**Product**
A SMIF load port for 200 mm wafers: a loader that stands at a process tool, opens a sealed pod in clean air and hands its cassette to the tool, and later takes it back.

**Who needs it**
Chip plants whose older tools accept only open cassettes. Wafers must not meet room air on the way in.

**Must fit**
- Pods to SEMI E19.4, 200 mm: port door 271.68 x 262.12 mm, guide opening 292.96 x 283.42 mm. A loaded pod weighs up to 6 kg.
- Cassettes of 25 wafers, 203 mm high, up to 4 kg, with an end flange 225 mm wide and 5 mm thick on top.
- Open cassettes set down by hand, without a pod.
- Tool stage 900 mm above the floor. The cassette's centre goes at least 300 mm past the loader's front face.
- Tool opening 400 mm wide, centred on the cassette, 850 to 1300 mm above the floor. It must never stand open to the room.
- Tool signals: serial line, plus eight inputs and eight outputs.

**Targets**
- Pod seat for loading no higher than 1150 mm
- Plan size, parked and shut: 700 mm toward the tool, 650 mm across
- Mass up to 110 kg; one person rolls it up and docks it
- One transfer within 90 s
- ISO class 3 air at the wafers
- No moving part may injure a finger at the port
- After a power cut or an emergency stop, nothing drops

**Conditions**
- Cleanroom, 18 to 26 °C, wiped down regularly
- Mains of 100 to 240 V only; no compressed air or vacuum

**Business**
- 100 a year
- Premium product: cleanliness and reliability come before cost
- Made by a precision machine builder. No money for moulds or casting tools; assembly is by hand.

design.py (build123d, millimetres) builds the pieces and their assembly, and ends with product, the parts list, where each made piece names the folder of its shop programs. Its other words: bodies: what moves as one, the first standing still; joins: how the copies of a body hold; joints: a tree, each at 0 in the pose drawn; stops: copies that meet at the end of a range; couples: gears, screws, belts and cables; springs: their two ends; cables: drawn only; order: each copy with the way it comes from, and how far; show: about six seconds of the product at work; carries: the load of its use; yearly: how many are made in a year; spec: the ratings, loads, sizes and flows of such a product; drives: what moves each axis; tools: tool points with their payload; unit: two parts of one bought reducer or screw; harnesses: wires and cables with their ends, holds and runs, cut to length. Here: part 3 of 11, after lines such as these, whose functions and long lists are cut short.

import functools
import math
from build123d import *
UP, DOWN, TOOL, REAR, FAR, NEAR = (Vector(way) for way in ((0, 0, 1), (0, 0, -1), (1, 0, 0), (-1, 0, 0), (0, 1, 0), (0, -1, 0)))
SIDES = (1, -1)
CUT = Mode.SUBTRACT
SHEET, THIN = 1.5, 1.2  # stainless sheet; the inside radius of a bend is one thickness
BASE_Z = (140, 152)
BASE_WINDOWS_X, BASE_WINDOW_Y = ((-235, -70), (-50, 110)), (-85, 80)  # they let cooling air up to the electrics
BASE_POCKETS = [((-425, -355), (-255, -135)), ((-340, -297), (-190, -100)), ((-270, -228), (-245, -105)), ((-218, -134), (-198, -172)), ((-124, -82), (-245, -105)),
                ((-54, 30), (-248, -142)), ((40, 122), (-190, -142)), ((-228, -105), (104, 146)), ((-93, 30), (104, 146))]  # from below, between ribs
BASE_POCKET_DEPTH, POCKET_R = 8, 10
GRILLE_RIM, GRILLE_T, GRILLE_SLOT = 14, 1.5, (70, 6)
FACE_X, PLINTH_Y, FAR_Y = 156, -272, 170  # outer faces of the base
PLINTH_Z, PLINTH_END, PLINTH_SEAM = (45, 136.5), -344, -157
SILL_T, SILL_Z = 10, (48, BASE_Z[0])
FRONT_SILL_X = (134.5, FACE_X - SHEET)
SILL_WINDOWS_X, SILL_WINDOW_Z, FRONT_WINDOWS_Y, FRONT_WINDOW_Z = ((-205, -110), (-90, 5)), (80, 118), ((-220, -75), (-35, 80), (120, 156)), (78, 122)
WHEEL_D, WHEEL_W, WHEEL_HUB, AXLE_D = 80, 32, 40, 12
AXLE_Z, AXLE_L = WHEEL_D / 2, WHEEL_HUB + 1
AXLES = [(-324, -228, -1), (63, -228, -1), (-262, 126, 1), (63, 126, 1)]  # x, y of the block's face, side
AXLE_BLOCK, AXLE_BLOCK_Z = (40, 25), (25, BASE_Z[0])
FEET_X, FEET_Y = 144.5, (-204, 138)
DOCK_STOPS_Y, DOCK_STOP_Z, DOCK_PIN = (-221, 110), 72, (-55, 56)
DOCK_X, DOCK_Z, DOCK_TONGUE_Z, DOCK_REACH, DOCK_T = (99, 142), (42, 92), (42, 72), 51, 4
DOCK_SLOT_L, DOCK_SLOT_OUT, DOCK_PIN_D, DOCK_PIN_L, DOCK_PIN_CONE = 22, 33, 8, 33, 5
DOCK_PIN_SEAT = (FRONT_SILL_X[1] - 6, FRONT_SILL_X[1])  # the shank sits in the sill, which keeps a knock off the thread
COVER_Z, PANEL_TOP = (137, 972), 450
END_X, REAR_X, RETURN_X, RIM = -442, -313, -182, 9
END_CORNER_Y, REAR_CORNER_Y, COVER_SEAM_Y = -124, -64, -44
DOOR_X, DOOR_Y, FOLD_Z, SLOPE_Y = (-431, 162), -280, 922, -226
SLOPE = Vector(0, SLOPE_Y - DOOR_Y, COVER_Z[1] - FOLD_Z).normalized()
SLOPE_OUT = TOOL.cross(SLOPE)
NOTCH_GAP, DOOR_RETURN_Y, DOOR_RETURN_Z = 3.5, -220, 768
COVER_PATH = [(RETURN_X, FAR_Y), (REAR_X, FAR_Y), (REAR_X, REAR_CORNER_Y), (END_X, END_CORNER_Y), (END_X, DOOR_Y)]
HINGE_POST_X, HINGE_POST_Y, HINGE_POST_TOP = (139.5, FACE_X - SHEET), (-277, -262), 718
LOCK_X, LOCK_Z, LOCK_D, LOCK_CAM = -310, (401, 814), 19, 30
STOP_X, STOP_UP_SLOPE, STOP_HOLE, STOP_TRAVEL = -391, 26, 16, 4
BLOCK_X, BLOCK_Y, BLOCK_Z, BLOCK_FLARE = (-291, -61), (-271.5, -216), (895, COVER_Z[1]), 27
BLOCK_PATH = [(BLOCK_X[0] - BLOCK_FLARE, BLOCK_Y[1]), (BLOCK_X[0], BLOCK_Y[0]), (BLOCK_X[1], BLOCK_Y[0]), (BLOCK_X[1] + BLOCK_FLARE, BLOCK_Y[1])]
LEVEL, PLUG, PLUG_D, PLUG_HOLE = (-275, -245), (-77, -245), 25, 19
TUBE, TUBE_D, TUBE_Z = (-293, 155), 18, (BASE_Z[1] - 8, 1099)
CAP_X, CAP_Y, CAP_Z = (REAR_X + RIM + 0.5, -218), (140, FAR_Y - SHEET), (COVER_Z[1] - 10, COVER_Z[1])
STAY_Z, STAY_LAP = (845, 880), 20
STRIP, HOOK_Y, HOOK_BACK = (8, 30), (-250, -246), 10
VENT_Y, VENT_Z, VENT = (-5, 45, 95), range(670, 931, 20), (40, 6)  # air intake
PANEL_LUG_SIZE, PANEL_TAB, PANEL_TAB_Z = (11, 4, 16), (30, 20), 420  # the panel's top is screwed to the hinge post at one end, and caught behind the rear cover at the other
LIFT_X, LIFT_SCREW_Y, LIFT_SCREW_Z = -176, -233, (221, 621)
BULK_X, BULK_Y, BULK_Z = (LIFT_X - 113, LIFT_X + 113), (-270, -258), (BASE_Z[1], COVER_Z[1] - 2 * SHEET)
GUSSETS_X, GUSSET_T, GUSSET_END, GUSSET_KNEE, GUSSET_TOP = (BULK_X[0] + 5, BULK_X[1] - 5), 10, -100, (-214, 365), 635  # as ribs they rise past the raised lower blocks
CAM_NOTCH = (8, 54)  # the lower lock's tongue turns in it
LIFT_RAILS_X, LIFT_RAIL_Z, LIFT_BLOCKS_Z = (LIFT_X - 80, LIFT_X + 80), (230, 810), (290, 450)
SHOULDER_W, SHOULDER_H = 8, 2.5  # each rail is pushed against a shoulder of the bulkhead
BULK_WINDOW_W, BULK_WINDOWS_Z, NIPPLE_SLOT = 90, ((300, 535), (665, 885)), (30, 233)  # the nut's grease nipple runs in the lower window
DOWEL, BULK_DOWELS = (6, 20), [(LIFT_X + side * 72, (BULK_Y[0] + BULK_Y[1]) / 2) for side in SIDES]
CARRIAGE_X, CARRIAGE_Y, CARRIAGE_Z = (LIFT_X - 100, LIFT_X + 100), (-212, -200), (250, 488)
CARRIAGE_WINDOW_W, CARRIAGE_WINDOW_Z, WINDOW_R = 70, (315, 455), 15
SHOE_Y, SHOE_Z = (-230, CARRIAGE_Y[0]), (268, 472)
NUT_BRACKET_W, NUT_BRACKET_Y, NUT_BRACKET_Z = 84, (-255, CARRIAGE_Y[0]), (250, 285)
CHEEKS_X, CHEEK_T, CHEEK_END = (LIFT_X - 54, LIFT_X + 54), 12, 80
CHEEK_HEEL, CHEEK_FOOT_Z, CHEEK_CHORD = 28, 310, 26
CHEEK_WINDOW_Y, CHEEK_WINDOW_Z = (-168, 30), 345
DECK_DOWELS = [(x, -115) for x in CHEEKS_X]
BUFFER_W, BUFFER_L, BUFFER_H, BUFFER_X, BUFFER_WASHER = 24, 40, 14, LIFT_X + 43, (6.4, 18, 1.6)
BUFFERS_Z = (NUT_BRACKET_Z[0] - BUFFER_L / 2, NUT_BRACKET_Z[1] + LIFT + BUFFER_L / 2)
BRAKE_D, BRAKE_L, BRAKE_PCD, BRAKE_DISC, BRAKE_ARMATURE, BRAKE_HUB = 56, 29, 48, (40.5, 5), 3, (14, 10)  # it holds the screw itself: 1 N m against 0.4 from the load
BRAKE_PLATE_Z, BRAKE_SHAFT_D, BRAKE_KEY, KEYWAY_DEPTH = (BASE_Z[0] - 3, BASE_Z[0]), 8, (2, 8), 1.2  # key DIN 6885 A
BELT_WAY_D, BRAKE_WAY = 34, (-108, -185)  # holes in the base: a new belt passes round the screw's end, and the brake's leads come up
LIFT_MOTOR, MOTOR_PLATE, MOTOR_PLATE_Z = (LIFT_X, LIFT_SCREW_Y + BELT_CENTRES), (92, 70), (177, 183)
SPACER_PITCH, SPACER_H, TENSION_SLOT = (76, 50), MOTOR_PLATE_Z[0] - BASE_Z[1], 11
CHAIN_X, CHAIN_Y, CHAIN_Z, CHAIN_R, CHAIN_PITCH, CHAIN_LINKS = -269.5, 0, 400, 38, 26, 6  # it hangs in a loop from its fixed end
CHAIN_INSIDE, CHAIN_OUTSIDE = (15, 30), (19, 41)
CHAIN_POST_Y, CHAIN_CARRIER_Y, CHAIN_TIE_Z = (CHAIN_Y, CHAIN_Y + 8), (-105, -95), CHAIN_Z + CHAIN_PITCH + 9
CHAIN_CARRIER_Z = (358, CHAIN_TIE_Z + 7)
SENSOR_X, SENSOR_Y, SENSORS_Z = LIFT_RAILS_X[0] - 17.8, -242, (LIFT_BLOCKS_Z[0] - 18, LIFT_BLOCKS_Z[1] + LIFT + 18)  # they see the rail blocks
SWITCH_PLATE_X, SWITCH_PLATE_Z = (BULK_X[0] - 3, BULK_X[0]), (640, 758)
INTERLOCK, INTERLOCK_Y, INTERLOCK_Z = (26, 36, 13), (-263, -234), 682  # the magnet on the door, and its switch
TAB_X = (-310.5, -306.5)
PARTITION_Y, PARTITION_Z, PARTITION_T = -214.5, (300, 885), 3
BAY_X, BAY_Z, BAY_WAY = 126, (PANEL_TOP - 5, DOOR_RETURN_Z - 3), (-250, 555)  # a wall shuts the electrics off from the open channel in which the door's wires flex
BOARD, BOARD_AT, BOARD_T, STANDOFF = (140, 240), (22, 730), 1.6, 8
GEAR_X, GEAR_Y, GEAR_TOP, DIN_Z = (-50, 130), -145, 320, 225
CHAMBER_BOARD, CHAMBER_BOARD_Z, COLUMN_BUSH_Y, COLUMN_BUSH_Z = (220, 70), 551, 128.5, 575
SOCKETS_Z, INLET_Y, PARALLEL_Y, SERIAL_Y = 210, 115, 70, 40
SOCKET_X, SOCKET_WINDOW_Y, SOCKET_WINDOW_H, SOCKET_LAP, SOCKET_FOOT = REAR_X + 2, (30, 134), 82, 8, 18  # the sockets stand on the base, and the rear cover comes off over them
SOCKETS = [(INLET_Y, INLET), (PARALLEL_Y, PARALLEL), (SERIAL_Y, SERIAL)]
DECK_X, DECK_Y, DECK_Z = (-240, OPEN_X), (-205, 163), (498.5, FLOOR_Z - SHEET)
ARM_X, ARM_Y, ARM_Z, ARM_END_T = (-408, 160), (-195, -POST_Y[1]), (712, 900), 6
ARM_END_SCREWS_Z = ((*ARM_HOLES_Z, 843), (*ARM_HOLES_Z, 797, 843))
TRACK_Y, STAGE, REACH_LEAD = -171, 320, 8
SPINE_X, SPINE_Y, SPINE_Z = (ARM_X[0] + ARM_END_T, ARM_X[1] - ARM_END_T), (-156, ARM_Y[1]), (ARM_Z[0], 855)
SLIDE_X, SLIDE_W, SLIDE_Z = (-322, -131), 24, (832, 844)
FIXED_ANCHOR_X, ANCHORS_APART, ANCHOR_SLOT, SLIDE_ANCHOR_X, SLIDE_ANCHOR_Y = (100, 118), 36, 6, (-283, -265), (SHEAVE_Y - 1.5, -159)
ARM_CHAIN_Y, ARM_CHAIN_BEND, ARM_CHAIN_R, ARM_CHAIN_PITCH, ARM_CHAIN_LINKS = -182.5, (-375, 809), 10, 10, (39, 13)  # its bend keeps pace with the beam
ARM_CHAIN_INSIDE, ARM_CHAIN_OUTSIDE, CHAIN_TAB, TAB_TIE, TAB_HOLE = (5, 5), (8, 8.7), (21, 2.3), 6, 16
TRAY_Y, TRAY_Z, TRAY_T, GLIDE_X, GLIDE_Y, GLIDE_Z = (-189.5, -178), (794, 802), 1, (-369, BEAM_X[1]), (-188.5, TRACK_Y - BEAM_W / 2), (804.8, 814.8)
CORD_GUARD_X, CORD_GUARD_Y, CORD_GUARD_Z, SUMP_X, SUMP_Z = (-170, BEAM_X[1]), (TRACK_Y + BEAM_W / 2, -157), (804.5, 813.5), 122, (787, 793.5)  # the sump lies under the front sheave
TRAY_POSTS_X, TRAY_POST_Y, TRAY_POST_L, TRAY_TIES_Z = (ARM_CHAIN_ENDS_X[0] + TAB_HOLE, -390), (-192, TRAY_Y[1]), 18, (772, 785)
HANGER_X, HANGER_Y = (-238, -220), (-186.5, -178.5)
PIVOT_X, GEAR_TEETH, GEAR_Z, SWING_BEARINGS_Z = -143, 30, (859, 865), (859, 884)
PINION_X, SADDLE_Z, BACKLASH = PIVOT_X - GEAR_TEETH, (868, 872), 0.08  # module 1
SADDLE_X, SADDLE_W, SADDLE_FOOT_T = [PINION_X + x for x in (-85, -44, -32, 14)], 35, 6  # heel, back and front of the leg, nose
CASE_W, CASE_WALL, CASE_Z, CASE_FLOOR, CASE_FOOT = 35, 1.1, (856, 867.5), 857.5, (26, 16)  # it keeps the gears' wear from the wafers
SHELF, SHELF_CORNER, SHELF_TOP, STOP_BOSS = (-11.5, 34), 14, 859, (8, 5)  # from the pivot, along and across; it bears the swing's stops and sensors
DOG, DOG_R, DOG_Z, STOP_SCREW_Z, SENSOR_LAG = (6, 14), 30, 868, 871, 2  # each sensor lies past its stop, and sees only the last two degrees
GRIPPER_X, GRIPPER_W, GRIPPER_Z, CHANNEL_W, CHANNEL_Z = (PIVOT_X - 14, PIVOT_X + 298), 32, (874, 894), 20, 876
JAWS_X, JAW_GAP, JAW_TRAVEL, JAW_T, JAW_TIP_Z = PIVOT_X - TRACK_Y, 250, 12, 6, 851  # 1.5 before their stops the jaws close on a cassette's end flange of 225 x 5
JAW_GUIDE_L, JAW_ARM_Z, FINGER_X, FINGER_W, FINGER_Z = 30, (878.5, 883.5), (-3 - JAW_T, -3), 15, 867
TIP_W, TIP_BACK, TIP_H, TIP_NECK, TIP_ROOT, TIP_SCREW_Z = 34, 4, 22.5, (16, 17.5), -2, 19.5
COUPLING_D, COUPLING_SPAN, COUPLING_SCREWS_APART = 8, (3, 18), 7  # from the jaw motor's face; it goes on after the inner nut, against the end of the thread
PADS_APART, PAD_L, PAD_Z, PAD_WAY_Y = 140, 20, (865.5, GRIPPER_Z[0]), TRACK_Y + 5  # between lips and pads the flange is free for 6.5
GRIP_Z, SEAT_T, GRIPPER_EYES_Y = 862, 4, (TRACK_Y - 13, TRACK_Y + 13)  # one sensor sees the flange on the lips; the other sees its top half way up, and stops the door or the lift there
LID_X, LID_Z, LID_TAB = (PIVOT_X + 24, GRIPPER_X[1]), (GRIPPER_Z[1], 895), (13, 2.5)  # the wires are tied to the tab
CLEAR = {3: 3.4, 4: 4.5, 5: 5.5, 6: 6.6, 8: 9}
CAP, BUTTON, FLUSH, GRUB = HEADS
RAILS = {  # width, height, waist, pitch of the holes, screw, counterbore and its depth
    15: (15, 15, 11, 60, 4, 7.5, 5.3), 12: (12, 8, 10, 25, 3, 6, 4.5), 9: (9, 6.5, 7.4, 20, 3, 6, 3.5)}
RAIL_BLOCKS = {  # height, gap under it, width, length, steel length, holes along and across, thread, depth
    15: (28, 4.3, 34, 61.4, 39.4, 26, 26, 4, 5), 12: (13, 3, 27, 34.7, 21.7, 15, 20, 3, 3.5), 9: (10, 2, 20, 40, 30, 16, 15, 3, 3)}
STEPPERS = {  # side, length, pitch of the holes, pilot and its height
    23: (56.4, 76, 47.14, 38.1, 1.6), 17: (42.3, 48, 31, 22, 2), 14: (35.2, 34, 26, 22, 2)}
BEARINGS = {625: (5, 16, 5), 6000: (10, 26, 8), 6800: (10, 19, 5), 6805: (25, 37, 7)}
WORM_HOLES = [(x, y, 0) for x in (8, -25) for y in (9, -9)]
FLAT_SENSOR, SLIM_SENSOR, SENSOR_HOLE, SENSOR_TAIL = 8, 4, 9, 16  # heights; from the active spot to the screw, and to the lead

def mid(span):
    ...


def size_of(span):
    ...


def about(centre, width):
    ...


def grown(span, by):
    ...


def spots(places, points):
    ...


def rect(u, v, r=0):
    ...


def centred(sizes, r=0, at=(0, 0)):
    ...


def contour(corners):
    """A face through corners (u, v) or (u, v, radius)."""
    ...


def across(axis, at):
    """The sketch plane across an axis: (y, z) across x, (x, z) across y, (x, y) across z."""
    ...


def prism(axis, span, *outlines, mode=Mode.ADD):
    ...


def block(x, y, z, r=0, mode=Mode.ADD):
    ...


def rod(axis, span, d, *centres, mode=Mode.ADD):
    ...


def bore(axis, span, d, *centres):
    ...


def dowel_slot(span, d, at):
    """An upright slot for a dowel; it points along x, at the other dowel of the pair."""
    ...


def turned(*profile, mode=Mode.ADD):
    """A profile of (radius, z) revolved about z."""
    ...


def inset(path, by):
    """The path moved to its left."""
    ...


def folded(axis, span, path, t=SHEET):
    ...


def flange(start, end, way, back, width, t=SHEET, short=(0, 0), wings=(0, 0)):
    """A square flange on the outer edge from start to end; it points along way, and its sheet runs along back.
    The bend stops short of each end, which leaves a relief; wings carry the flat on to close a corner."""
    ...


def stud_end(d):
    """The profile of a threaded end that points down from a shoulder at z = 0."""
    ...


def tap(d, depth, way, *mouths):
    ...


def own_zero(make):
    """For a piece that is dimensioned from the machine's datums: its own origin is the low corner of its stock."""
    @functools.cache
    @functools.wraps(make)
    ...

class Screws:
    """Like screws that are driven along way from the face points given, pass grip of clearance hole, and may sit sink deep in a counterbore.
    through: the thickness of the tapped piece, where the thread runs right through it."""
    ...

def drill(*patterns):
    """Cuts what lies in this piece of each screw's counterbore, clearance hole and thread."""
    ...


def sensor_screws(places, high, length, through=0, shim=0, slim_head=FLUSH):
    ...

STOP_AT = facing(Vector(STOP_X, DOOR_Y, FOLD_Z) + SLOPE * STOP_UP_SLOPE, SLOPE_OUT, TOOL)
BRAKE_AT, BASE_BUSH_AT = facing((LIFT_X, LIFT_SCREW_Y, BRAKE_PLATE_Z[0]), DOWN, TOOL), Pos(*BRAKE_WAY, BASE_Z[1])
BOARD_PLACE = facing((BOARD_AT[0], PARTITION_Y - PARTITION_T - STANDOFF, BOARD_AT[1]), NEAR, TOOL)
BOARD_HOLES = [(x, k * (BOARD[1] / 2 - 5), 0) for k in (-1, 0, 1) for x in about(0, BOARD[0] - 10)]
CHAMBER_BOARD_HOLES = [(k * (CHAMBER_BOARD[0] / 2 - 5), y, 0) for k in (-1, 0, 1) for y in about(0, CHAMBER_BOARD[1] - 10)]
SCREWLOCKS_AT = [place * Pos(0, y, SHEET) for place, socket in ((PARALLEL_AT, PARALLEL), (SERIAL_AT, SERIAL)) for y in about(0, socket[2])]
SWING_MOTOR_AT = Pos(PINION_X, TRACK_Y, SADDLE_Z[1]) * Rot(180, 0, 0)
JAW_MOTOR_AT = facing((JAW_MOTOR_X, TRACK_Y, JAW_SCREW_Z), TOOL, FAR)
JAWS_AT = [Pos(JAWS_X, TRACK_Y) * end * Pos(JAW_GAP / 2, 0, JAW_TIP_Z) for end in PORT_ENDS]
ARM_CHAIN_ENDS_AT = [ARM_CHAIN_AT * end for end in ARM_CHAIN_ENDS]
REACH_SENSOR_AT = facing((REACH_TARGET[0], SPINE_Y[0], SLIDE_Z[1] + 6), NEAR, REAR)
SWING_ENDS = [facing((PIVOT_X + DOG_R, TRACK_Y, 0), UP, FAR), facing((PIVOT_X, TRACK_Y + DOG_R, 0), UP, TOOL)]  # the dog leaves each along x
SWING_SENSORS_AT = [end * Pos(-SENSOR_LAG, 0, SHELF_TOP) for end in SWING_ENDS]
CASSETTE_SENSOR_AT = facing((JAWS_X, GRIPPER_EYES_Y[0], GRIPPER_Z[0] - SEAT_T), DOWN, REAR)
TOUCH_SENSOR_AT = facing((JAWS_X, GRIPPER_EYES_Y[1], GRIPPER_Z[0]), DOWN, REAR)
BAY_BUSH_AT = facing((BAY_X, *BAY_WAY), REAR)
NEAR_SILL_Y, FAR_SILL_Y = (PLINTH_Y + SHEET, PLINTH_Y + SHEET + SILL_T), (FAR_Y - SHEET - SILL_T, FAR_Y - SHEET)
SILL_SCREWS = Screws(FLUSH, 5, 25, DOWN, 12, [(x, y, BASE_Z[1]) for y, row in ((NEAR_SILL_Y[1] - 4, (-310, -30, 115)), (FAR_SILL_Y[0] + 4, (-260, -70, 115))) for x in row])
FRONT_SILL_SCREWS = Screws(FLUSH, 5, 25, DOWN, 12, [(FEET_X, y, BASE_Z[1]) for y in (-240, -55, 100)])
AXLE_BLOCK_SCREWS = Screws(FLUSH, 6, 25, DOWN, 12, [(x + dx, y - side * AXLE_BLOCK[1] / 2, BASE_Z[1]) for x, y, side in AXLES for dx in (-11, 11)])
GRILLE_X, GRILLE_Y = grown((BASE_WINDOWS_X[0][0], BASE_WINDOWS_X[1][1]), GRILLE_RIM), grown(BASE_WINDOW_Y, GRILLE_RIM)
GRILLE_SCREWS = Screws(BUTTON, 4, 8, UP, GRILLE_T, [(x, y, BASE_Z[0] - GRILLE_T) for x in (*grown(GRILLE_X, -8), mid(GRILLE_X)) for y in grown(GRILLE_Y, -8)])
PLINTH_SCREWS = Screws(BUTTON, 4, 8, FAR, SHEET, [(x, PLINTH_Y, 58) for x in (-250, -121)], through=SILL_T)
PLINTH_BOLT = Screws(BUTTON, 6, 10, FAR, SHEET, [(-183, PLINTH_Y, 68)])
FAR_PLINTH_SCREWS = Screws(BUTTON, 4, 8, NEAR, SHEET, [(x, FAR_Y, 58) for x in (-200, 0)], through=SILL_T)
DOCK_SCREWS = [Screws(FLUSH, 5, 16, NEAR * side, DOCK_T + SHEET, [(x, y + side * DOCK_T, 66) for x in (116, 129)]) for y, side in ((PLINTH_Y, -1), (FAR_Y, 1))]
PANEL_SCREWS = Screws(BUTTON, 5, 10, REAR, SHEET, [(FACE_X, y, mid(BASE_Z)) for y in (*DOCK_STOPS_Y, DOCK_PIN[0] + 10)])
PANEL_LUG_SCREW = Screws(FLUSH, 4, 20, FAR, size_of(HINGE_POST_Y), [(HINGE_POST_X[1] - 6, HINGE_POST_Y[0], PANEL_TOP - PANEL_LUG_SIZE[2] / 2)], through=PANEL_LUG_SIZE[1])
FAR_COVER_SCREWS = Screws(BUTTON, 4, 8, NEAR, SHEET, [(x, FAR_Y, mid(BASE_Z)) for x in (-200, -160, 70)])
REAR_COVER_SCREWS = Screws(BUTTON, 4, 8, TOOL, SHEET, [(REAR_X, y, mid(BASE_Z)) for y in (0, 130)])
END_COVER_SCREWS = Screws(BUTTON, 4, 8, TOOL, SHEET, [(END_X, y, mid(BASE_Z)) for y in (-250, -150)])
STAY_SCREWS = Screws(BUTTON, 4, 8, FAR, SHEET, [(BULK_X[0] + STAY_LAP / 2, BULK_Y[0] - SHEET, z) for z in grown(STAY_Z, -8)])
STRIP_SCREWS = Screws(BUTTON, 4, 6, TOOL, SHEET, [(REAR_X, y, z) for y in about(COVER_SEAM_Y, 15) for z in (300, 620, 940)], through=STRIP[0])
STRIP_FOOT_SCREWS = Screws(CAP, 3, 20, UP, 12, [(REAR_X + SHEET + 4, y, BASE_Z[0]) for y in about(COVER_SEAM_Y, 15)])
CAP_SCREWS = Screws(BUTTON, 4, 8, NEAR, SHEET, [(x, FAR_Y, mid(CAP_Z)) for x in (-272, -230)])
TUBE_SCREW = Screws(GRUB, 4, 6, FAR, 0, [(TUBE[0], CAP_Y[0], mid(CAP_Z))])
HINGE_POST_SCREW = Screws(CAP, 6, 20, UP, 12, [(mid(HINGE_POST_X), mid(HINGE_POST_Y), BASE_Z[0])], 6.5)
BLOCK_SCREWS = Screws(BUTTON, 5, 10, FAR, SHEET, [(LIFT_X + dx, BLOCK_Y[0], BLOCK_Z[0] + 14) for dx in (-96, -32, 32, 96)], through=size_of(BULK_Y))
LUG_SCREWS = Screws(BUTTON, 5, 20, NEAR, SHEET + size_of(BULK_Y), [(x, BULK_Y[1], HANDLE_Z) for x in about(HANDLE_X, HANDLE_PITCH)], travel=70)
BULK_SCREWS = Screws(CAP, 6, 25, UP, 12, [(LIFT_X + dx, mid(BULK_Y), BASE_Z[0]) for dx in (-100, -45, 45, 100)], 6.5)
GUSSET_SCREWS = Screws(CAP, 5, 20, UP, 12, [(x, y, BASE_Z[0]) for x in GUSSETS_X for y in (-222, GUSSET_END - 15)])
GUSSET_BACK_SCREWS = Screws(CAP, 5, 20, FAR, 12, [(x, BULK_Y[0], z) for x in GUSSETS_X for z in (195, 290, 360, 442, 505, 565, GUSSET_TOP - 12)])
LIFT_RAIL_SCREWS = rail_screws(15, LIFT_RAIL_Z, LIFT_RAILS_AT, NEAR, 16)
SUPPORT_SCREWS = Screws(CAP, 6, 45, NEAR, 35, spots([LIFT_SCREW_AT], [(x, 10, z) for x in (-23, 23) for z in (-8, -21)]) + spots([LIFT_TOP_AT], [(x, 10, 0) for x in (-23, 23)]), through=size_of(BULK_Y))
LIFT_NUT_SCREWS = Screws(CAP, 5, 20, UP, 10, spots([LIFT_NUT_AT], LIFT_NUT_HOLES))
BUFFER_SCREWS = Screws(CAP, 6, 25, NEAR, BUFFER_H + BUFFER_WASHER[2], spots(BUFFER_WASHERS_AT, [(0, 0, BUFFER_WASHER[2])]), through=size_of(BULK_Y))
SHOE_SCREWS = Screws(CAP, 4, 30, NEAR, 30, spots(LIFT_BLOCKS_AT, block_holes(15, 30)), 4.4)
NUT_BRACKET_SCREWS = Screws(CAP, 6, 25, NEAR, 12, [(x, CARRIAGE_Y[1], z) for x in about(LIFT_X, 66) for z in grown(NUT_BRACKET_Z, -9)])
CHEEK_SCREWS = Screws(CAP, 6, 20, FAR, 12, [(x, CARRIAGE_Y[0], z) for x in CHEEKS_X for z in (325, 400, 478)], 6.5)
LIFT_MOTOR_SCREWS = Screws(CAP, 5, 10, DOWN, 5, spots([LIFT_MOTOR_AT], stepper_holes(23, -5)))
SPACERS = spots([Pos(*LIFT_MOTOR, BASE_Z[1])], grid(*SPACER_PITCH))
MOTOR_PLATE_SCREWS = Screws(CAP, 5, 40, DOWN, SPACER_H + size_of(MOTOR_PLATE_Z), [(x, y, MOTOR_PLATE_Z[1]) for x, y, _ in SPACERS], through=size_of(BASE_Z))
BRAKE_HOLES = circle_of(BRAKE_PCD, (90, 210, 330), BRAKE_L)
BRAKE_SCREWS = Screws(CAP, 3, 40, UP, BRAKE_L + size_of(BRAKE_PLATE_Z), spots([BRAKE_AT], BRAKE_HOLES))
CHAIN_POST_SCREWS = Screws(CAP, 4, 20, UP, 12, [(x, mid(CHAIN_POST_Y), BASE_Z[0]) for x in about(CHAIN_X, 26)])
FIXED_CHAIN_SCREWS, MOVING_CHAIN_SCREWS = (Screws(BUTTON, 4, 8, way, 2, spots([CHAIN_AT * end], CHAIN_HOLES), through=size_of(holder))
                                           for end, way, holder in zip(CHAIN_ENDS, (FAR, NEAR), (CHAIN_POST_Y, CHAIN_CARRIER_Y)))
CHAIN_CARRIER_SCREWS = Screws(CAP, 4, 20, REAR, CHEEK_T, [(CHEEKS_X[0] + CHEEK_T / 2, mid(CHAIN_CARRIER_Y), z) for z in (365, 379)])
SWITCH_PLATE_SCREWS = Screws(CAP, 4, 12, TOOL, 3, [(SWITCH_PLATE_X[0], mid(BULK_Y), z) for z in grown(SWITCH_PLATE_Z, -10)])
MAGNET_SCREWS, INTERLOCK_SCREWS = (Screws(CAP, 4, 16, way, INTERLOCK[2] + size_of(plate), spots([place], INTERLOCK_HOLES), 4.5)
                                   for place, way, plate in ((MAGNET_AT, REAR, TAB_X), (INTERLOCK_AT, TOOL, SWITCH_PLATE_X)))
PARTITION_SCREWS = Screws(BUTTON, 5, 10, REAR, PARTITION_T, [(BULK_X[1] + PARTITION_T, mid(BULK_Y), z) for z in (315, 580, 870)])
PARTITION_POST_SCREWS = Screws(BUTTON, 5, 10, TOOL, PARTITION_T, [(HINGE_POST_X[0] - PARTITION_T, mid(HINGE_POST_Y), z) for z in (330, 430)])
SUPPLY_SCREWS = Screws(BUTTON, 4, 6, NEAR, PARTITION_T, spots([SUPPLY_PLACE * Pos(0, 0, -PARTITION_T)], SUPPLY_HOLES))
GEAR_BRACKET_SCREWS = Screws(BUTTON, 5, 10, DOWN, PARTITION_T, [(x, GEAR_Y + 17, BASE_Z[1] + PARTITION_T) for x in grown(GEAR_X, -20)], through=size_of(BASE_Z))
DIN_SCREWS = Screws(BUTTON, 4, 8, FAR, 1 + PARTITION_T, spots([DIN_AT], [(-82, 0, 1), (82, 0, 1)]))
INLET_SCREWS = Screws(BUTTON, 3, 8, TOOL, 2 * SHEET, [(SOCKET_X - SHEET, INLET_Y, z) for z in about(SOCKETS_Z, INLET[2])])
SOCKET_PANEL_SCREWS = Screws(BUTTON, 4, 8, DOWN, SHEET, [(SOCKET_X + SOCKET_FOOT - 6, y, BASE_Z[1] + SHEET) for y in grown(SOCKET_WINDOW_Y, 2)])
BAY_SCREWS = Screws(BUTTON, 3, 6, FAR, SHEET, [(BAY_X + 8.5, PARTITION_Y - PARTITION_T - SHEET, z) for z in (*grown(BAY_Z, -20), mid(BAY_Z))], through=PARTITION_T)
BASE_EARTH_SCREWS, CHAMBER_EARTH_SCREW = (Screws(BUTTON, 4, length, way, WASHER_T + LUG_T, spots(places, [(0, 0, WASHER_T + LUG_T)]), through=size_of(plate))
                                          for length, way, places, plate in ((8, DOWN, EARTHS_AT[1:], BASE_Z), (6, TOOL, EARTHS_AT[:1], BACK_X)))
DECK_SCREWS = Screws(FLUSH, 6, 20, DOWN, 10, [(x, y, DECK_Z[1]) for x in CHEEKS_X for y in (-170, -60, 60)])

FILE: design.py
TRAY_SCREW = Screws(BUTTON, 3, 6, DOWN, TRAY_T, [(TRAY_POSTS_X[1], ARM_CHAIN_Y, TRAY_Z[0] + TRAY_T)], through=5)
FIXED_TAB_SCREW = Screws(FLUSH, 3, 8, DOWN, CHAIN_TAB[1] + TRAY_T, spots(ARM_CHAIN_ENDS_AT[:1], [(TAB_HOLE, 0, CHAIN_TAB[1])]), through=5)
MOVING_TAB_SCREW = Screws(FLUSH, 3, 8, UP, CHAIN_TAB[1], spots(ARM_CHAIN_ENDS_AT[1:], [(TAB_HOLE, 0, CHAIN_TAB[1])]))
GLIDE_SCREWS = Screws(CAP, 3, 10, FAR, size_of(GLIDE_Y), [(mid(GLIDE_X) + dx, GLIDE_Y[0], mid(GLIDE_Z)) for dx in range(-230, 231, 115)], 7)
CORD_GUARD_SCREWS = Screws(CAP, 3, 10, NEAR, size_of(CORD_GUARD_Y), [(x, CORD_GUARD_Y[1], mid(CORD_GUARD_Z)) for x in range(-150, 106, 85)], 3.2)
HANGER_SCREWS = Screws(CAP, 3, 10, FAR, size_of(HANGER_Y), [(x, HANGER_Y[0], mid(SLIDE_Z)) for x in grown(HANGER_X, -4.5)], 3.5)
REACH_SENSOR_SCREW = sensor_screws([REACH_SENSOR_AT], FLAT_SENSOR, 10, size_of(SPINE_Y))
SWING_SENSOR_SCREWS = sensor_screws(SWING_SENSORS_AT, FLAT_SENSOR, 8, SHELF_TOP - CASE_Z[0])
SWING_STOP_SCREWS = [Screws(GRUB, 3, 12, Plane(end).x_dir, 0, spots([end], [(-DOG[0] / 2 - 12, 0, STOP_SCREW_Z)])) for end in SWING_ENDS]
CASE_SCREWS = Screws(CAP, 4, 16, DOWN, CASE_FLOOR - SLIDE_Z[1], [(x, TRACK_Y, CASE_FLOOR) for x in about(PINION_X, 12)], 4.5)
COUPLING_SCREWS = [Screws(GRUB, 3, 3, DOWN, 0, spots([JAW_MOTOR_AT], [(0, COUPLING_D / 2, z)]), through=COUPLING_D) for z in about(mid(COUPLING_SPAN), COUPLING_SCREWS_APART)]
TIP_HOLES = [(TIP_BACK, y, TIP_SCREW_Z) for y in about(0, 8)]
TIP_SCREWS = [Screws(CAP, 3, 12, REAR * side, TIP_BACK - FINGER_X[1], spots([place], TIP_HOLES), through=JAW_T) for place, side in zip(JAWS_AT, SIDES)]
CASSETTE_SENSOR_SCREW, TOUCH_SENSOR_SCREW = sensor_screws([CASSETTE_SENSOR_AT], SLIM_SENSOR, 12, shim=SEAT_T), sensor_screws([TOUCH_SENSOR_AT], SLIM_SENSOR, 8)
SLIDE_ANCHOR_SCREWS = Screws(FLUSH, 3, 10, NEAR, size_of(SLIDE_ANCHOR_Y), [(x, SLIDE_ANCHOR_Y[1], mid(SLIDE_Z)) for x in grown(SLIDE_ANCHOR_X, -4.5)])
SADDLE_SCREWS = Screws(CAP, 4, 12, DOWN, SADDLE_FOOT_T, [(SADDLE_X[0] + 6, y, SLIDE_Z[1] + SADDLE_FOOT_T) for y in about(TRACK_Y, 10)])
SWING_MOTOR_SCREWS = Screws(FLUSH, 3, 8, UP, 4, spots([SWING_MOTOR_AT * Pos(0, 0, 4)], WORM_HOLES))
SWING_HUB_SCREW = Screws(GRUB, 4, 4, FAR, 0, [(PIVOT_X, TRACK_Y - GRIPPER_W / 2, GRIPPER_Z[0] + 6)], 0.5, through=6)
PIVOT_TOP = SWING_BEARINGS_Z[1] + BEARINGS[6800][2]
LID_SCREWS = Screws(BUTTON, 3, 6, DOWN, size_of(LID_Z), [(PIVOT_X + u, y, LID_Z[1]) for u in (30, 105, 237, 270) for y in about(TRACK_Y, 26)])
PAD_SCREWS = Screws(CAP, 3, 10, UP, size_of(PAD_Z), [(x, y, PAD_Z[0]) for x in about(JAWS_X, PADS_APART) for y in about(TRACK_Y, 25)], 4)
ARM_END_SCREWS = [Screws(CAP, 3, 12, way, ARM_END_T, [(x, mid(SPINE_Y), z) for z in heights]) for x, way, heights in zip(ARM_X, (TOOL, REAR), ARM_END_SCREWS_Z)]
ARM_COVER_SCREWS = Screws(BUTTON, 3, 6, FAR, THIN, [(x, ARM_Y[0], z) for x in grown(ARM_X, -ARM_END_T / 2) for z in (722, 770)])

# Base and plinth

@own_zero
def make_base_plate():
    with BuildPart() as plate:
        _, far, inner, outer, _ = inset(COVER_PATH, SHEET)
        front, near, ear = FACE_X - SHEET, NEAR_SILL_Y[0], HINGE_POST_X[0] - 4
        prism("z", BASE_Z, [(front, far[1], 3), (*far, 3), inner, (*outer, 3), (outer[0], near, 3),
                            (ear - 12, near, 8), (ear, HINGE_POST_Y[0]), (front, HINGE_POST_Y[0])])
        bore("z", BASE_Z, 16, (inner[0] - 6, inner[1] + 4))  # clears the cover's bend
        prism("z", BASE_Z, *[rect(x, BASE_WINDOW_Y, 2 * POCKET_R) for x in BASE_WINDOWS_X], mode=CUT)
        prism("z", (BASE_Z[0], BASE_Z[0] + BASE_POCKET_DEPTH), *[rect(x, y, POCKET_R) for x, y in BASE_POCKETS], mode=CUT)
        bore("z", BASE_Z, DOWEL[0], BULK_DOWELS[0])
        dowel_slot(BASE_Z, DOWEL[0], BULK_DOWELS[1])
        bore("z", (TUBE_Z[0], BASE_Z[1]), TUBE_D + 0.2, TUBE)
        bore("z", BASE_Z, BELT_WAY_D, (LIFT_X, LIFT_SCREW_Y))
        bush_holes(BASE_BUSH_AT)
        drill(SILL_SCREWS, FRONT_SILL_SCREWS, AXLE_BLOCK_SCREWS, PANEL_SCREWS, FAR_COVER_SCREWS, REAR_COVER_SCREWS, END_COVER_SCREWS, BRAKE_SCREWS, SOCKET_PANEL_SCREWS)
        drill(STRIP_FOOT_SCREWS, HINGE_POST_SCREW, BULK_SCREWS, GUSSET_SCREWS, MOTOR_PLATE_SCREWS, GEAR_BRACKET_SCREWS, CHAIN_POST_SCREWS, GRILLE_SCREWS, BASE_EARTH_SCREWS)
    return plate.part


@own_zero
def make_base_grille():
    z, (long, wide) = (BASE_Z[0] - GRILLE_T, BASE_Z[0]), GRILLE_SLOT
    columns = [x for window in BASE_WINDOWS_X for x in about(mid(window), long + wide)]
    with BuildPart() as grille:
        block(GRILLE_X, GRILLE_Y, z, 4)
        prism("z", z, *[centred(GRILLE_SLOT, wide / 2, (x, mid(BASE_WINDOW_Y) + 2 * wide * k)) for x in columns for k in range(-6, 7)], mode=CUT)
        drill(GRILLE_SCREWS)
    return grille.part


def side_sill(start, y, axles, *screws):
    with BuildPart() as sill:
        block((start, FRONT_SILL_X[0]), y, SILL_Z)
        bore("y", y, WHEEL_D + 8, *[(x, AXLE_Z) for x, _, _ in axles])
        prism("y", y, *[rect(x, SILL_WINDOW_Z, POCKET_R) for x in SILL_WINDOWS_X], mode=CUT)
        if y == NEAR_SILL_Y:  # clears the lift's brake
            block(about(LIFT_X, BRAKE_D / 2), (y[1] - 2, y[1]), (SILL_WINDOW_Z[1], SILL_Z[1]), mode=CUT)
        drill(SILL_SCREWS, *screws)
    return sill.part


@own_zero
def make_near_sill():
    return side_sill(PLINTH_END + 2, NEAR_SILL_Y, AXLES[:2], PLINTH_SCREWS, PLINTH_BOLT, DOCK_SCREWS[0])


@own_zero
def make_far_sill():
    return side_sill(REAR_X + 2, FAR_SILL_Y, AXLES[2:], FAR_PLINTH_SCREWS, DOCK_SCREWS[1])


@own_zero
def make_front_sill():
    with BuildPart() as sill:
        block(FRONT_SILL_X, (NEAR_SILL_Y[0], FAR_SILL_Y[1]), SILL_Z)
        chamfer(sill.edges().filter_by(Axis.Z).group_by(Axis.X)[-1], 2)  # clears the plinth's bends
        prism("x", FRONT_SILL_X, *[rect(y, FRONT_WINDOW_Z, POCKET_R) for y in FRONT_WINDOWS_Y], mode=CUT)
        bore("z", (SILL_Z[0], FRONT_WINDOW_Z[0]), 10, *[(FEET_X, y) for y in FEET_Y])  # M10 into the windows, so that the feet wind up clear of the floor
        bore("x", FRONT_SILL_X, 8, *[(y, DOCK_STOP_Z) for y in DOCK_STOPS_Y])  # M8
        bore("x", FRONT_SILL_X, 6, DOCK_PIN)  # M6
        bore("x", DOCK_PIN_SEAT, DOCK_PIN_D, DOCK_PIN)
        drill(FRONT_SILL_SCREWS)
    return sill.part


@own_zero
def make_axle_block():
    x, y, _ = AXLES[0]
    with BuildPart() as support:
        block(about(x, AXLE_BLOCK[0]), (y, y + AXLE_BLOCK[1]), AXLE_BLOCK_Z)
        bore("y", (y, y + AXLE_BLOCK[1]), 10, (x, AXLE_Z))  # M10
        drill(AXLE_BLOCK_SCREWS)
    return support.part


def axle_notches(axles):
    for x, y, side in axles:
        bore("y", (y, y + 50 * side), 24, (x, AXLE_Z))


@own_zero
def make_side_plinth():
    with BuildPart() as plinth:
        prism("y", (PLINTH_Y, PLINTH_Y + SHEET), rect((PLINTH_END, PLINTH_SEAM - 0.5), PLINTH_Z, 1.5))
        axle_notches(AXLES[:1])
        drill(PLINTH_SCREWS, PLINTH_BOLT)
    return plinth.part


@own_zero
def make_front_plinth():
    with BuildPart() as plinth:
        folded("z", PLINTH_Z, [(PLINTH_SEAM + 0.5, PLINTH_Y), (FACE_X, PLINTH_Y), (FACE_X, FAR_Y), (REAR_X, FAR_Y)])
        axle_notches(AXLES[1:])
        bore("x", (FACE_X - SHEET, FACE_X), CLEAR[8], DOCK_PIN, *[(y, DOCK_STOP_Z) for y in DOCK_STOPS_Y])
        drill(PLINTH_SCREWS, FAR_PLINTH_SCREWS, *DOCK_SCREWS)
    return plinth.part


def docking_bracket():
    with BuildPart() as bracket:
        folded("z", DOCK_TONGUE_Z, [(DOCK_X[1] - 5, PLINTH_Y), (DOCK_X[0], PLINTH_Y), (DOCK_X[0], PLINTH_Y - DOCK_REACH)], DOCK_T)
        prism("y", (PLINTH_Y - DOCK_T, PLINTH_Y), rect((DOCK_X[0] + 2.5 * DOCK_T, DOCK_X[1]), DOCK_Z, 2))
        prism("x", (DOCK_X[0], DOCK_X[0] + DOCK_T), centred((DOCK_SLOT_L, CLEAR[6]), CLEAR[6] / 2, (PLINTH_Y - DOCK_SLOT_OUT, mid(DOCK_TONGUE_Z))), mode=CUT)
        drill(DOCK_SCREWS[0])
    return bracket.part


@own_zero
def make_near_docking_bracket():
    return docking_bracket()


@own_zero
def make_far_docking_bracket():
    return mirror(docking_bracket(), across("y", mid((PLINTH_Y, FAR_Y))))


def make_docking_pin():
    r, seat = DOCK_PIN_D / 2, size_of(DOCK_PIN_SEAT) + 0.5
    with BuildPart() as pin:
        turned(*stud_end(6), (r - 0.02, 0), (r - 0.02, seat), (r, seat + 0.5), (r, DOCK_PIN_L - DOCK_PIN_CONE), (r / 2, DOCK_PIN_L), (0, DOCK_PIN_L))
    return pin.part


# Fixed covers, service door and handle block

@own_zero
def make_front_panel():
    with BuildPart() as panel:
        folded("z", (COVER_Z[0], PANEL_TOP), [(FACE_X, PLINTH_Y + 3), (FACE_X, FAR_Y), (RETURN_X + 0.5, FAR_Y)])
        drill(PANEL_SCREWS, FAR_COVER_SCREWS)
    return panel.part


@own_zero
def make_panel_lug():
    (deep, thick, high), x, y = PANEL_LUG_SIZE, HINGE_POST_X[1], HINGE_POST_Y[1]
    with BuildPart() as lug:
        block((x - deep, x), (y, y + thick), (PANEL_TOP - high, PANEL_TOP))
        drill(PANEL_LUG_SCREW)
    return lug.part


@own_zero
def make_panel_tab():
    with BuildPart() as tab:
        prism("y", (FAR_Y - 2 * SHEET, FAR_Y - SHEET), centred(PANEL_TAB, 3, (RETURN_X, PANEL_TAB_Z)))
    return tab.part


@own_zero
def make_end_cover():
    top, inside = COVER_Z[1], (END_X, END_X + SHEET)
    with BuildPart() as cover:
        folded("z", COVER_Z, [(REAR_X, COVER_SEAM_Y - 0.25), *COVER_PATH[2:]])
        prism("x", inside, [(DOOR_Y, FOLD_Z), (SLOPE_Y, top), (DOOR_Y, top)], mode=CUT)
        flange((END_X, DOOR_Y, COVER_Z[0]), (END_X, DOOR_Y, FOLD_Z), TOOL, FAR, RIM, short=(0, 2), wings=(0, 1))
        flange((END_X, DOOR_Y, FOLD_Z), (END_X, SLOPE_Y, top), TOOL, -SLOPE_OUT, RIM, short=(2, 2), wings=(1, 1))
        flange((END_X, SLOPE_Y, top), (END_X, END_CORNER_Y, top), TOOL, DOWN, RIM, short=(2, 7), wings=(1, 0))
        outer, inner = Vector(END_X, END_CORNER_Y, top), Vector(REAR_X, REAR_CORNER_Y, top)
        flange(outer, inner, (inner - outer).normalized().cross(UP), DOWN, RIM, short=(7, 7))
        bore("z", (top - 2 * SHEET, top), 9, *COVER_PATH[2:4])  # reliefs
        drill(END_COVER_SCREWS, STRIP_SCREWS)
    return cover.part


@own_zero
def make_cover_stay():
    y = BULK_Y[0] - SHEET
    with BuildPart() as stay:
        folded("z", STAY_Z, [(END_X + SHEET, y + 40), (END_X + SHEET, y), (BULK_X[0] + STAY_LAP, y)])
        drill(STAY_SCREWS)
    return stay.part


@own_zero
def make_cover_hook():
    wall, lip, top = END_X + SHEET, END_X + 2 * SHEET + 0.2, STAY_Z[1] + 0.5
    with BuildPart() as hook:  # drops over the stay
        prism("y", HOOK_Y, [(wall, top), (lip, top), (lip, top - 8), (lip + 2, top - 12), (lip + HOOK_BACK, top - 12, 4), (lip + HOOK_BACK, top + 20, 4), (wall, top + 20)])
    return hook.part


def vents(x):
    prism("x", x, *[centred(VENT, VENT[1] / 2, (y, z)) for y in VENT_Y for z in VENT_Z], mode=CUT)


@own_zero
def make_rear_cover():
    inside = (REAR_X, REAR_X + SHEET)
    with BuildPart() as cover:
        folded("z", COVER_Z, [*COVER_PATH[:2], (REAR_X, COVER_SEAM_Y + 0.25)])
        flange((REAR_X, COVER_SEAM_Y + 0.25, COVER_Z[1]), (REAR_X, FAR_Y - 2 * SHEET, COVER_Z[1]), TOOL, DOWN, RIM, short=(0, 2))
        vents(inside)
        prism("x", inside, rect(SOCKET_WINDOW_Y, about(SOCKETS_Z, SOCKET_WINDOW_H), 3), mode=CUT)
        drill(FAR_COVER_SCREWS, REAR_COVER_SCREWS, STRIP_SCREWS, CAP_SCREWS)
    return cover.part


@own_zero
def make_joint_strip():
    with BuildPart() as strip:
        block((REAR_X + SHEET, REAR_X + SHEET + STRIP[0]), about(COVER_SEAM_Y, STRIP[1]), (BASE_Z[1], CAP_Z[0]))
        drill(STRIP_SCREWS, STRIP_FOOT_SCREWS)
    return strip.part


@own_zero
def make_corner_cap():
    with BuildPart() as cap:
        block(CAP_X, CAP_Y, CAP_Z, 2)
        bore("z", CAP_Z, TUBE_D + 0.2, TUBE)
        drill(CAP_SCREWS, TUBE_SCREW)
    return cap.part


def make_upright_tube():
    with BuildPart() as tube:
        rod("z", (0, size_of(TUBE_Z)), TUBE_D)
        bore("z", (0, size_of(TUBE_Z)), TUBE_D - 2 * SHEET)
    return tube.part


@own_zero
def make_hinge_post():
    with BuildPart() as post:
        block(HINGE_POST_X, HINGE_POST_Y, (BASE_Z[1], HINGE_POST_TOP))
        drill(HINGE_POST_SCREW, PARTITION_POST_SCREWS, PANEL_LUG_SCREW)
    return post.part


@own_zero
def make_service_door():
    profile = [(SLOPE_Y, COVER_Z[1]), (DOOR_Y, FOLD_Z), (DOOR_Y, COVER_Z[0])]
    under = lambda y: FOLD_Z + (y - DOOR_Y) * SLOPE.Z / SLOPE.Y - (SHEET + 0.8) / SLOPE.Y
    with BuildPart() as door:
        folded("x", DOOR_X, profile)
        notch = [(x, (y - SHEET - DOOR_Y) / SLOPE.Y, 1) for x, y in inset(BLOCK_PATH, SHEET - NOTCH_GAP)]
        extrude(Plane(origin=(0, DOOR_Y, FOLD_Z), x_dir=TOOL, z_dir=SLOPE_OUT) * contour(notch), 3, both=True, mode=CUT)
        flange((DOOR_X[0], DOOR_Y, COVER_Z[0]), (DOOR_X[0], DOOR_Y, FOLD_Z - 3), FAR, TOOL, RIM - 0.5, short=(0, SHEET))
        # The return at the tool end closes the shoulder.
        flange((DOOR_X[1], DOOR_Y, DOOR_RETURN_Z - SHEET), (DOOR_X[1], DOOR_Y, FOLD_Z - 3), FAR, REAR, DOOR_RETURN_Y - DOOR_Y, short=(SHEET, SHEET))
        root = DOOR_Y + 2 * SHEET + 1
        prism("x", (DOOR_X[1] - SHEET, DOOR_X[1]), [(root, FOLD_Z - 10), (DOOR_RETURN_Y, FOLD_Z - 10),
                                                    (DOOR_RETURN_Y, under(SLOPE_Y), 2), (SLOPE_Y, under(SLOPE_Y)), (root, under(root))])
        bore("y", (DOOR_Y, DOOR_Y + SHEET), LOCK_D + 0.5, *[(LOCK_X, z) for z in LOCK_Z])
        with Locations(STOP_AT):
            Hole(STOP_HOLE / 2 + 0.1, 3)
    return door.part


@own_zero
def make_handle_block():
    top, high = BLOCK_Z[1], size_of(BLOCK_Z)
    corners = [Vector(x, y, top) for x, y in BLOCK_PATH]
    with BuildPart() as cover:
        prism("z", (top - SHEET, top), BLOCK_PATH)
        for start, end, short, wings in zip(corners, corners[1:], ((2, 2.5), (2.5, 2.5), (2.5, 2)), ((0, 0.7), (2.5, 2.5), (0.7, 0))):
            flange(start, end, DOWN, UP.cross((end - start).normalized()), high, short=short, wings=wings)
        bore("z", (top - SHEET, top), PLUG_HOLE, PLUG)
        drill(BLOCK_SCREWS, LUG_SCREWS)
    return cover.part


# Lift

@own_zero
def make_bulkhead():
    (left, right), (low, high), (slot, foot) = about(LIFT_X, BULK_WINDOW_W), BULK_WINDOWS_Z[0], NIPPLE_SLOT
    with BuildPart() as plate:
        block(BULK_X, BULK_Y, BULK_Z)
        for x, side in zip(LIFT_RAILS_X, SIDES):
            block(about(x + side * (RAILS[15][0] + SHOULDER_W) / 2, SHOULDER_W), (BULK_Y[1], BULK_Y[1] + SHOULDER_H), LIFT_RAIL_Z)
        lower = [(LIFT_X - slot / 2, foot, 12), (LIFT_X + slot / 2, foot, 12), (right, low, WINDOW_R), (right, high, WINDOW_R), (left, high, WINDOW_R), (left, low, WINDOW_R)]
        prism("y", BULK_Y, lower, rect((left, right), BULK_WINDOWS_Z[1], WINDOW_R), mode=CUT)
        bore("z", (BULK_Z[0], BULK_Z[0] + DOWEL[1] / 2 + 2), DOWEL[0], *BULK_DOWELS)
        drill(BULK_SCREWS, GUSSET_BACK_SCREWS, LIFT_RAIL_SCREWS, SUPPORT_SCREWS, BUFFER_SCREWS, PARTITION_SCREWS, STAY_SCREWS, BLOCK_SCREWS, LUG_SCREWS, SWITCH_PLATE_SCREWS)
    return plate.part


@own_zero
def make_gusset():
    x, back, foot, (deep, high) = about(GUSSETS_X[0], GUSSET_T), BULK_Y[1], BULK_Z[0], CAM_NOTCH
    with BuildPart() as gusset:
        prism("x", x, [(back, foot), (GUSSET_END, foot), (GUSSET_END, foot + 20), (*GUSSET_KNEE, 60), (GUSSET_KNEE[0], GUSSET_TOP, POCKET_R), (back, GUSSET_TOP)])
        prism("x", x, centred((4 * deep, high), deep - 1, (back - deep, LOCK_Z[0])), mode=CUT)
        bore("x", x, 8.5, (SENSOR_Y, SENSORS_Z[0]))
        drill(GUSSET_SCREWS, GUSSET_BACK_SCREWS)
    return gusset.part


@own_zero
def make_carriage_plate():
    with BuildPart() as plate:
        prism("y", CARRIAGE_Y, rect(CARRIAGE_X, CARRIAGE_Z, 4))
        prism("y", CARRIAGE_Y, rect(about(LIFT_X, CARRIAGE_WINDOW_W), CARRIAGE_WINDOW_Z, WINDOW_R), mode=CUT)
        drill(SHOE_SCREWS, NUT_BRACKET_SCREWS, CHEEK_SCREWS)
    return plate.part


@own_zero
def make_carriage_shoe():
    with BuildPart() as shoe:
        block(about(LIFT_RAILS_X[0], RAIL_BLOCKS[15][2] + 1), SHOE_Y, SHOE_Z)
        drill(SHOE_SCREWS)
    return shoe.part


@own_zero
def make_nut_bracket():
    with BuildPart() as bracket:
        block(about(LIFT_X, NUT_BRACKET_W), NUT_BRACKET_Y, NUT_BRACKET_Z)
        bore("z", NUT_BRACKET_Z, 28.5, (LIFT_X, LIFT_SCREW_Y))
        drill(LIFT_NUT_SCREWS, NUT_BRACKET_SCREWS)
    return bracket.part


@own_zero
def make_cheek():
    x, back, top, under, (heel, toe) = about(CHEEKS_X[0], CHEEK_T), CARRIAGE_Y[1], DECK_Z[0], DECK_Z[0] - CHEEK_CHORD, CHEEK_WINDOW_Y
    with BuildPart() as cheek:
        prism("x", x, [(back, CHEEK_FOOT_Z), (back + CHEEK_HEEL, CHEEK_FOOT_Z, 5), (CHEEK_END, under, 5), (CHEEK_END, top), (back, top)])
        prism("x", x, [(heel, CHEEK_WINDOW_Z, POCKET_R), (toe, under, POCKET_R), (heel, under, POCKET_R)], mode=CUT)
        bore("z", (top - DOWEL[1] / 2 - 2, top), DOWEL[0], *DECK_DOWELS)
        drill(CHEEK_SCREWS, DECK_SCREWS, CHAIN_CARRIER_SCREWS)
    return cheek.part


@own_zero
def make_lift_buffer():
    with BuildPart() as buffer:
        prism("y", (BULK_Y[1], BULK_Y[1] + BUFFER_H), centred((BUFFER_W, BUFFER_L), 1, (BUFFER_X, BUFFERS_Z[0])))
        drill(BUFFER_SCREWS)
    return buffer.part


@own_zero
def make_lift_motor_plate():
    with BuildPart() as plate:
        prism("z", MOTOR_PLATE_Z, centred(MOTOR_PLATE, 4, LIFT_MOTOR))
        bore("z", MOTOR_PLATE_Z, STEPPERS[23][3] + 0.1, LIFT_MOTOR)
        prism("z", MOTOR_PLATE_Z, *[centred((CLEAR[5], TENSION_SLOT), CLEAR[5] / 2, (spot.X, spot.Y)) for spot in SPACERS], mode=CUT)  # slots tension the belt
        drill(LIFT_MOTOR_SCREWS)
    return plate.part


def make_brake_plate():
    z = (-size_of(BRAKE_PLATE_Z), 0)
    with BuildPart() as plate:  # the steel face that the brake's disc bears on
        rod("z", z, BRAKE_D + 2)
        bore("z", z, BRAKE_HUB[0] + 2)
        bore("z", z, CLEAR[3], *BRAKE_HOLES)
    return plate.part


@own_zero
def make_chain_post():
    with BuildPart() as post:
        block(about(CHAIN_X, CHAIN_OUTSIDE[1]), CHAIN_POST_Y, (BASE_Z[1], CHAIN_CARRIER_Z[1]))
        drill(CHAIN_POST_SCREWS, FIXED_CHAIN_SCREWS)
    return post.part


@own_zero
def make_chain_carrier():
    with BuildPart() as carrier:
        block((CHAIN_X - CHAIN_OUTSIDE[1] / 2, CHEEKS_X[0] - CHEEK_T / 2), CHAIN_CARRIER_Y, CHAIN_CARRIER_Z)
        drill(CHAIN_CARRIER_SCREWS, MOVING_CHAIN_SCREWS)
    return carrier.part


@own_zero
def make_switch_plate():
    with BuildPart() as plate:
        prism("x", SWITCH_PLATE_X, rect((BULK_Y[0], INTERLOCK_Y[1] + INTERLOCK[0] / 2), SWITCH_PLATE_Z, 3))
        bore("x", SWITCH_PLATE_X, 8.5, (SENSOR_Y, SENSORS_Z[1]))
        drill(SWITCH_PLATE_SCREWS, INTERLOCK_SCREWS)
    return plate.part


@own_zero
def make_magnet_tab():
    with BuildPart() as tab:
        block(TAB_X, (DOOR_Y + SHEET, INTERLOCK_Y[0] + INTERLOCK[0] / 2), about(INTERLOCK_Z, INTERLOCK[1]))
        drill(MAGNET_SCREWS)
    return tab.part


# Electrics

@own_zero
def make_partition():
    left, right = BULK_X[1], HINGE_POST_X[0]
    with BuildPart() as plate:
        folded("z", PARTITION_Z, [(right, PARTITION_Y), (left, PARTITION_Y), (left, BULK_Y[0] - 2)], PARTITION_T)
        flange((right, PARTITION_Y, PARTITION_Z[0]), (right, PARTITION_Y, PANEL_TOP), NEAR, REAR, PARTITION_Y - HINGE_POST_Y[0], PARTITION_T, (0, PARTITION_T))
        tap(3, 6, FAR, *spots([BOARD_PLACE * Pos(0, 0, -STANDOFF)], BOARD_HOLES))
        drill(PARTITION_SCREWS, PARTITION_POST_SCREWS, SUPPLY_SCREWS, BAY_SCREWS)
    return plate.part


@own_zero
def make_bay_wall():
    (near, far), (low, top) = (DOOR_Y + SHEET + 2, PARTITION_Y - PARTITION_T), BAY_Z
    with BuildPart() as wall:
        block((BAY_X, BAY_X + SHEET), (near, far), BAY_Z)
        flange((BAY_X, far, low), (BAY_X, far, top), TOOL, NEAR, HINGE_POST_X[0] - BAY_X, short=(10, 4))
        flange((BAY_X, HINGE_POST_Y[1], top), (BAY_X, far, top), TOOL, DOWN, FACE_X - BAY_X, short=(6, 4))  # roofs the channel, under the door's return
        bush_holes(BAY_BUSH_AT)
        drill(BAY_SCREWS)
    return wall.part

@own_zero
def make_socket_panel():
    top = SOCKETS_Z + SOCKET_WINDOW_H / 2 + SOCKET_LAP
    with BuildPart() as panel:
        folded("y", grown(SOCKET_WINDOW_Y, SOCKET_LAP), [(SOCKET_X, top), (SOCKET_X, BASE_Z[1]), (SOCKET_X + SOCKET_FOOT, BASE_Z[1])])
        prism("x", (SOCKET_X, SOCKET_X + SHEET), *[centred(socket[:2], 1, (y, SOCKETS_Z)) for y, socket in SOCKETS], mode=CUT)
        bore("x", (SOCKET_X, SOCKET_X + SHEET), CLEAR[3], *[(y, z) for _, y, z in spots(SCREWLOCKS_AT, [(0, 0, 0)])])
        drill(INLET_SCREWS, SOCKET_PANEL_SCREWS)
    return panel.part


@own_zero
def make_gear_bracket():
    with BuildPart() as bracket:
        folded("x", GEAR_X, [(GEAR_Y - PARTITION_T, GEAR_TOP), (GEAR_Y - PARTITION_T, BASE_Z[1]), (GEAR_Y + 28, BASE_Z[1])], PARTITION_T)
        drill(GEAR_BRACKET_SCREWS, DIN_SCREWS)
    return bracket.part


def make_controller_board():
    with BuildPart() as board:
        prism("z", (0, BOARD_T), centred(BOARD, 2))
        bore("z", (0, BOARD_T), 3.2, *BOARD_HOLES)
    return board.part


def make_chamber_board():
    with BuildPart() as board:
        prism("z", (0, BOARD_T), centred(CHAMBER_BOARD, 2))
        bore("z", (0, BOARD_T), 3.2, *CHAMBER_BOARD_HOLES)
    return board.part
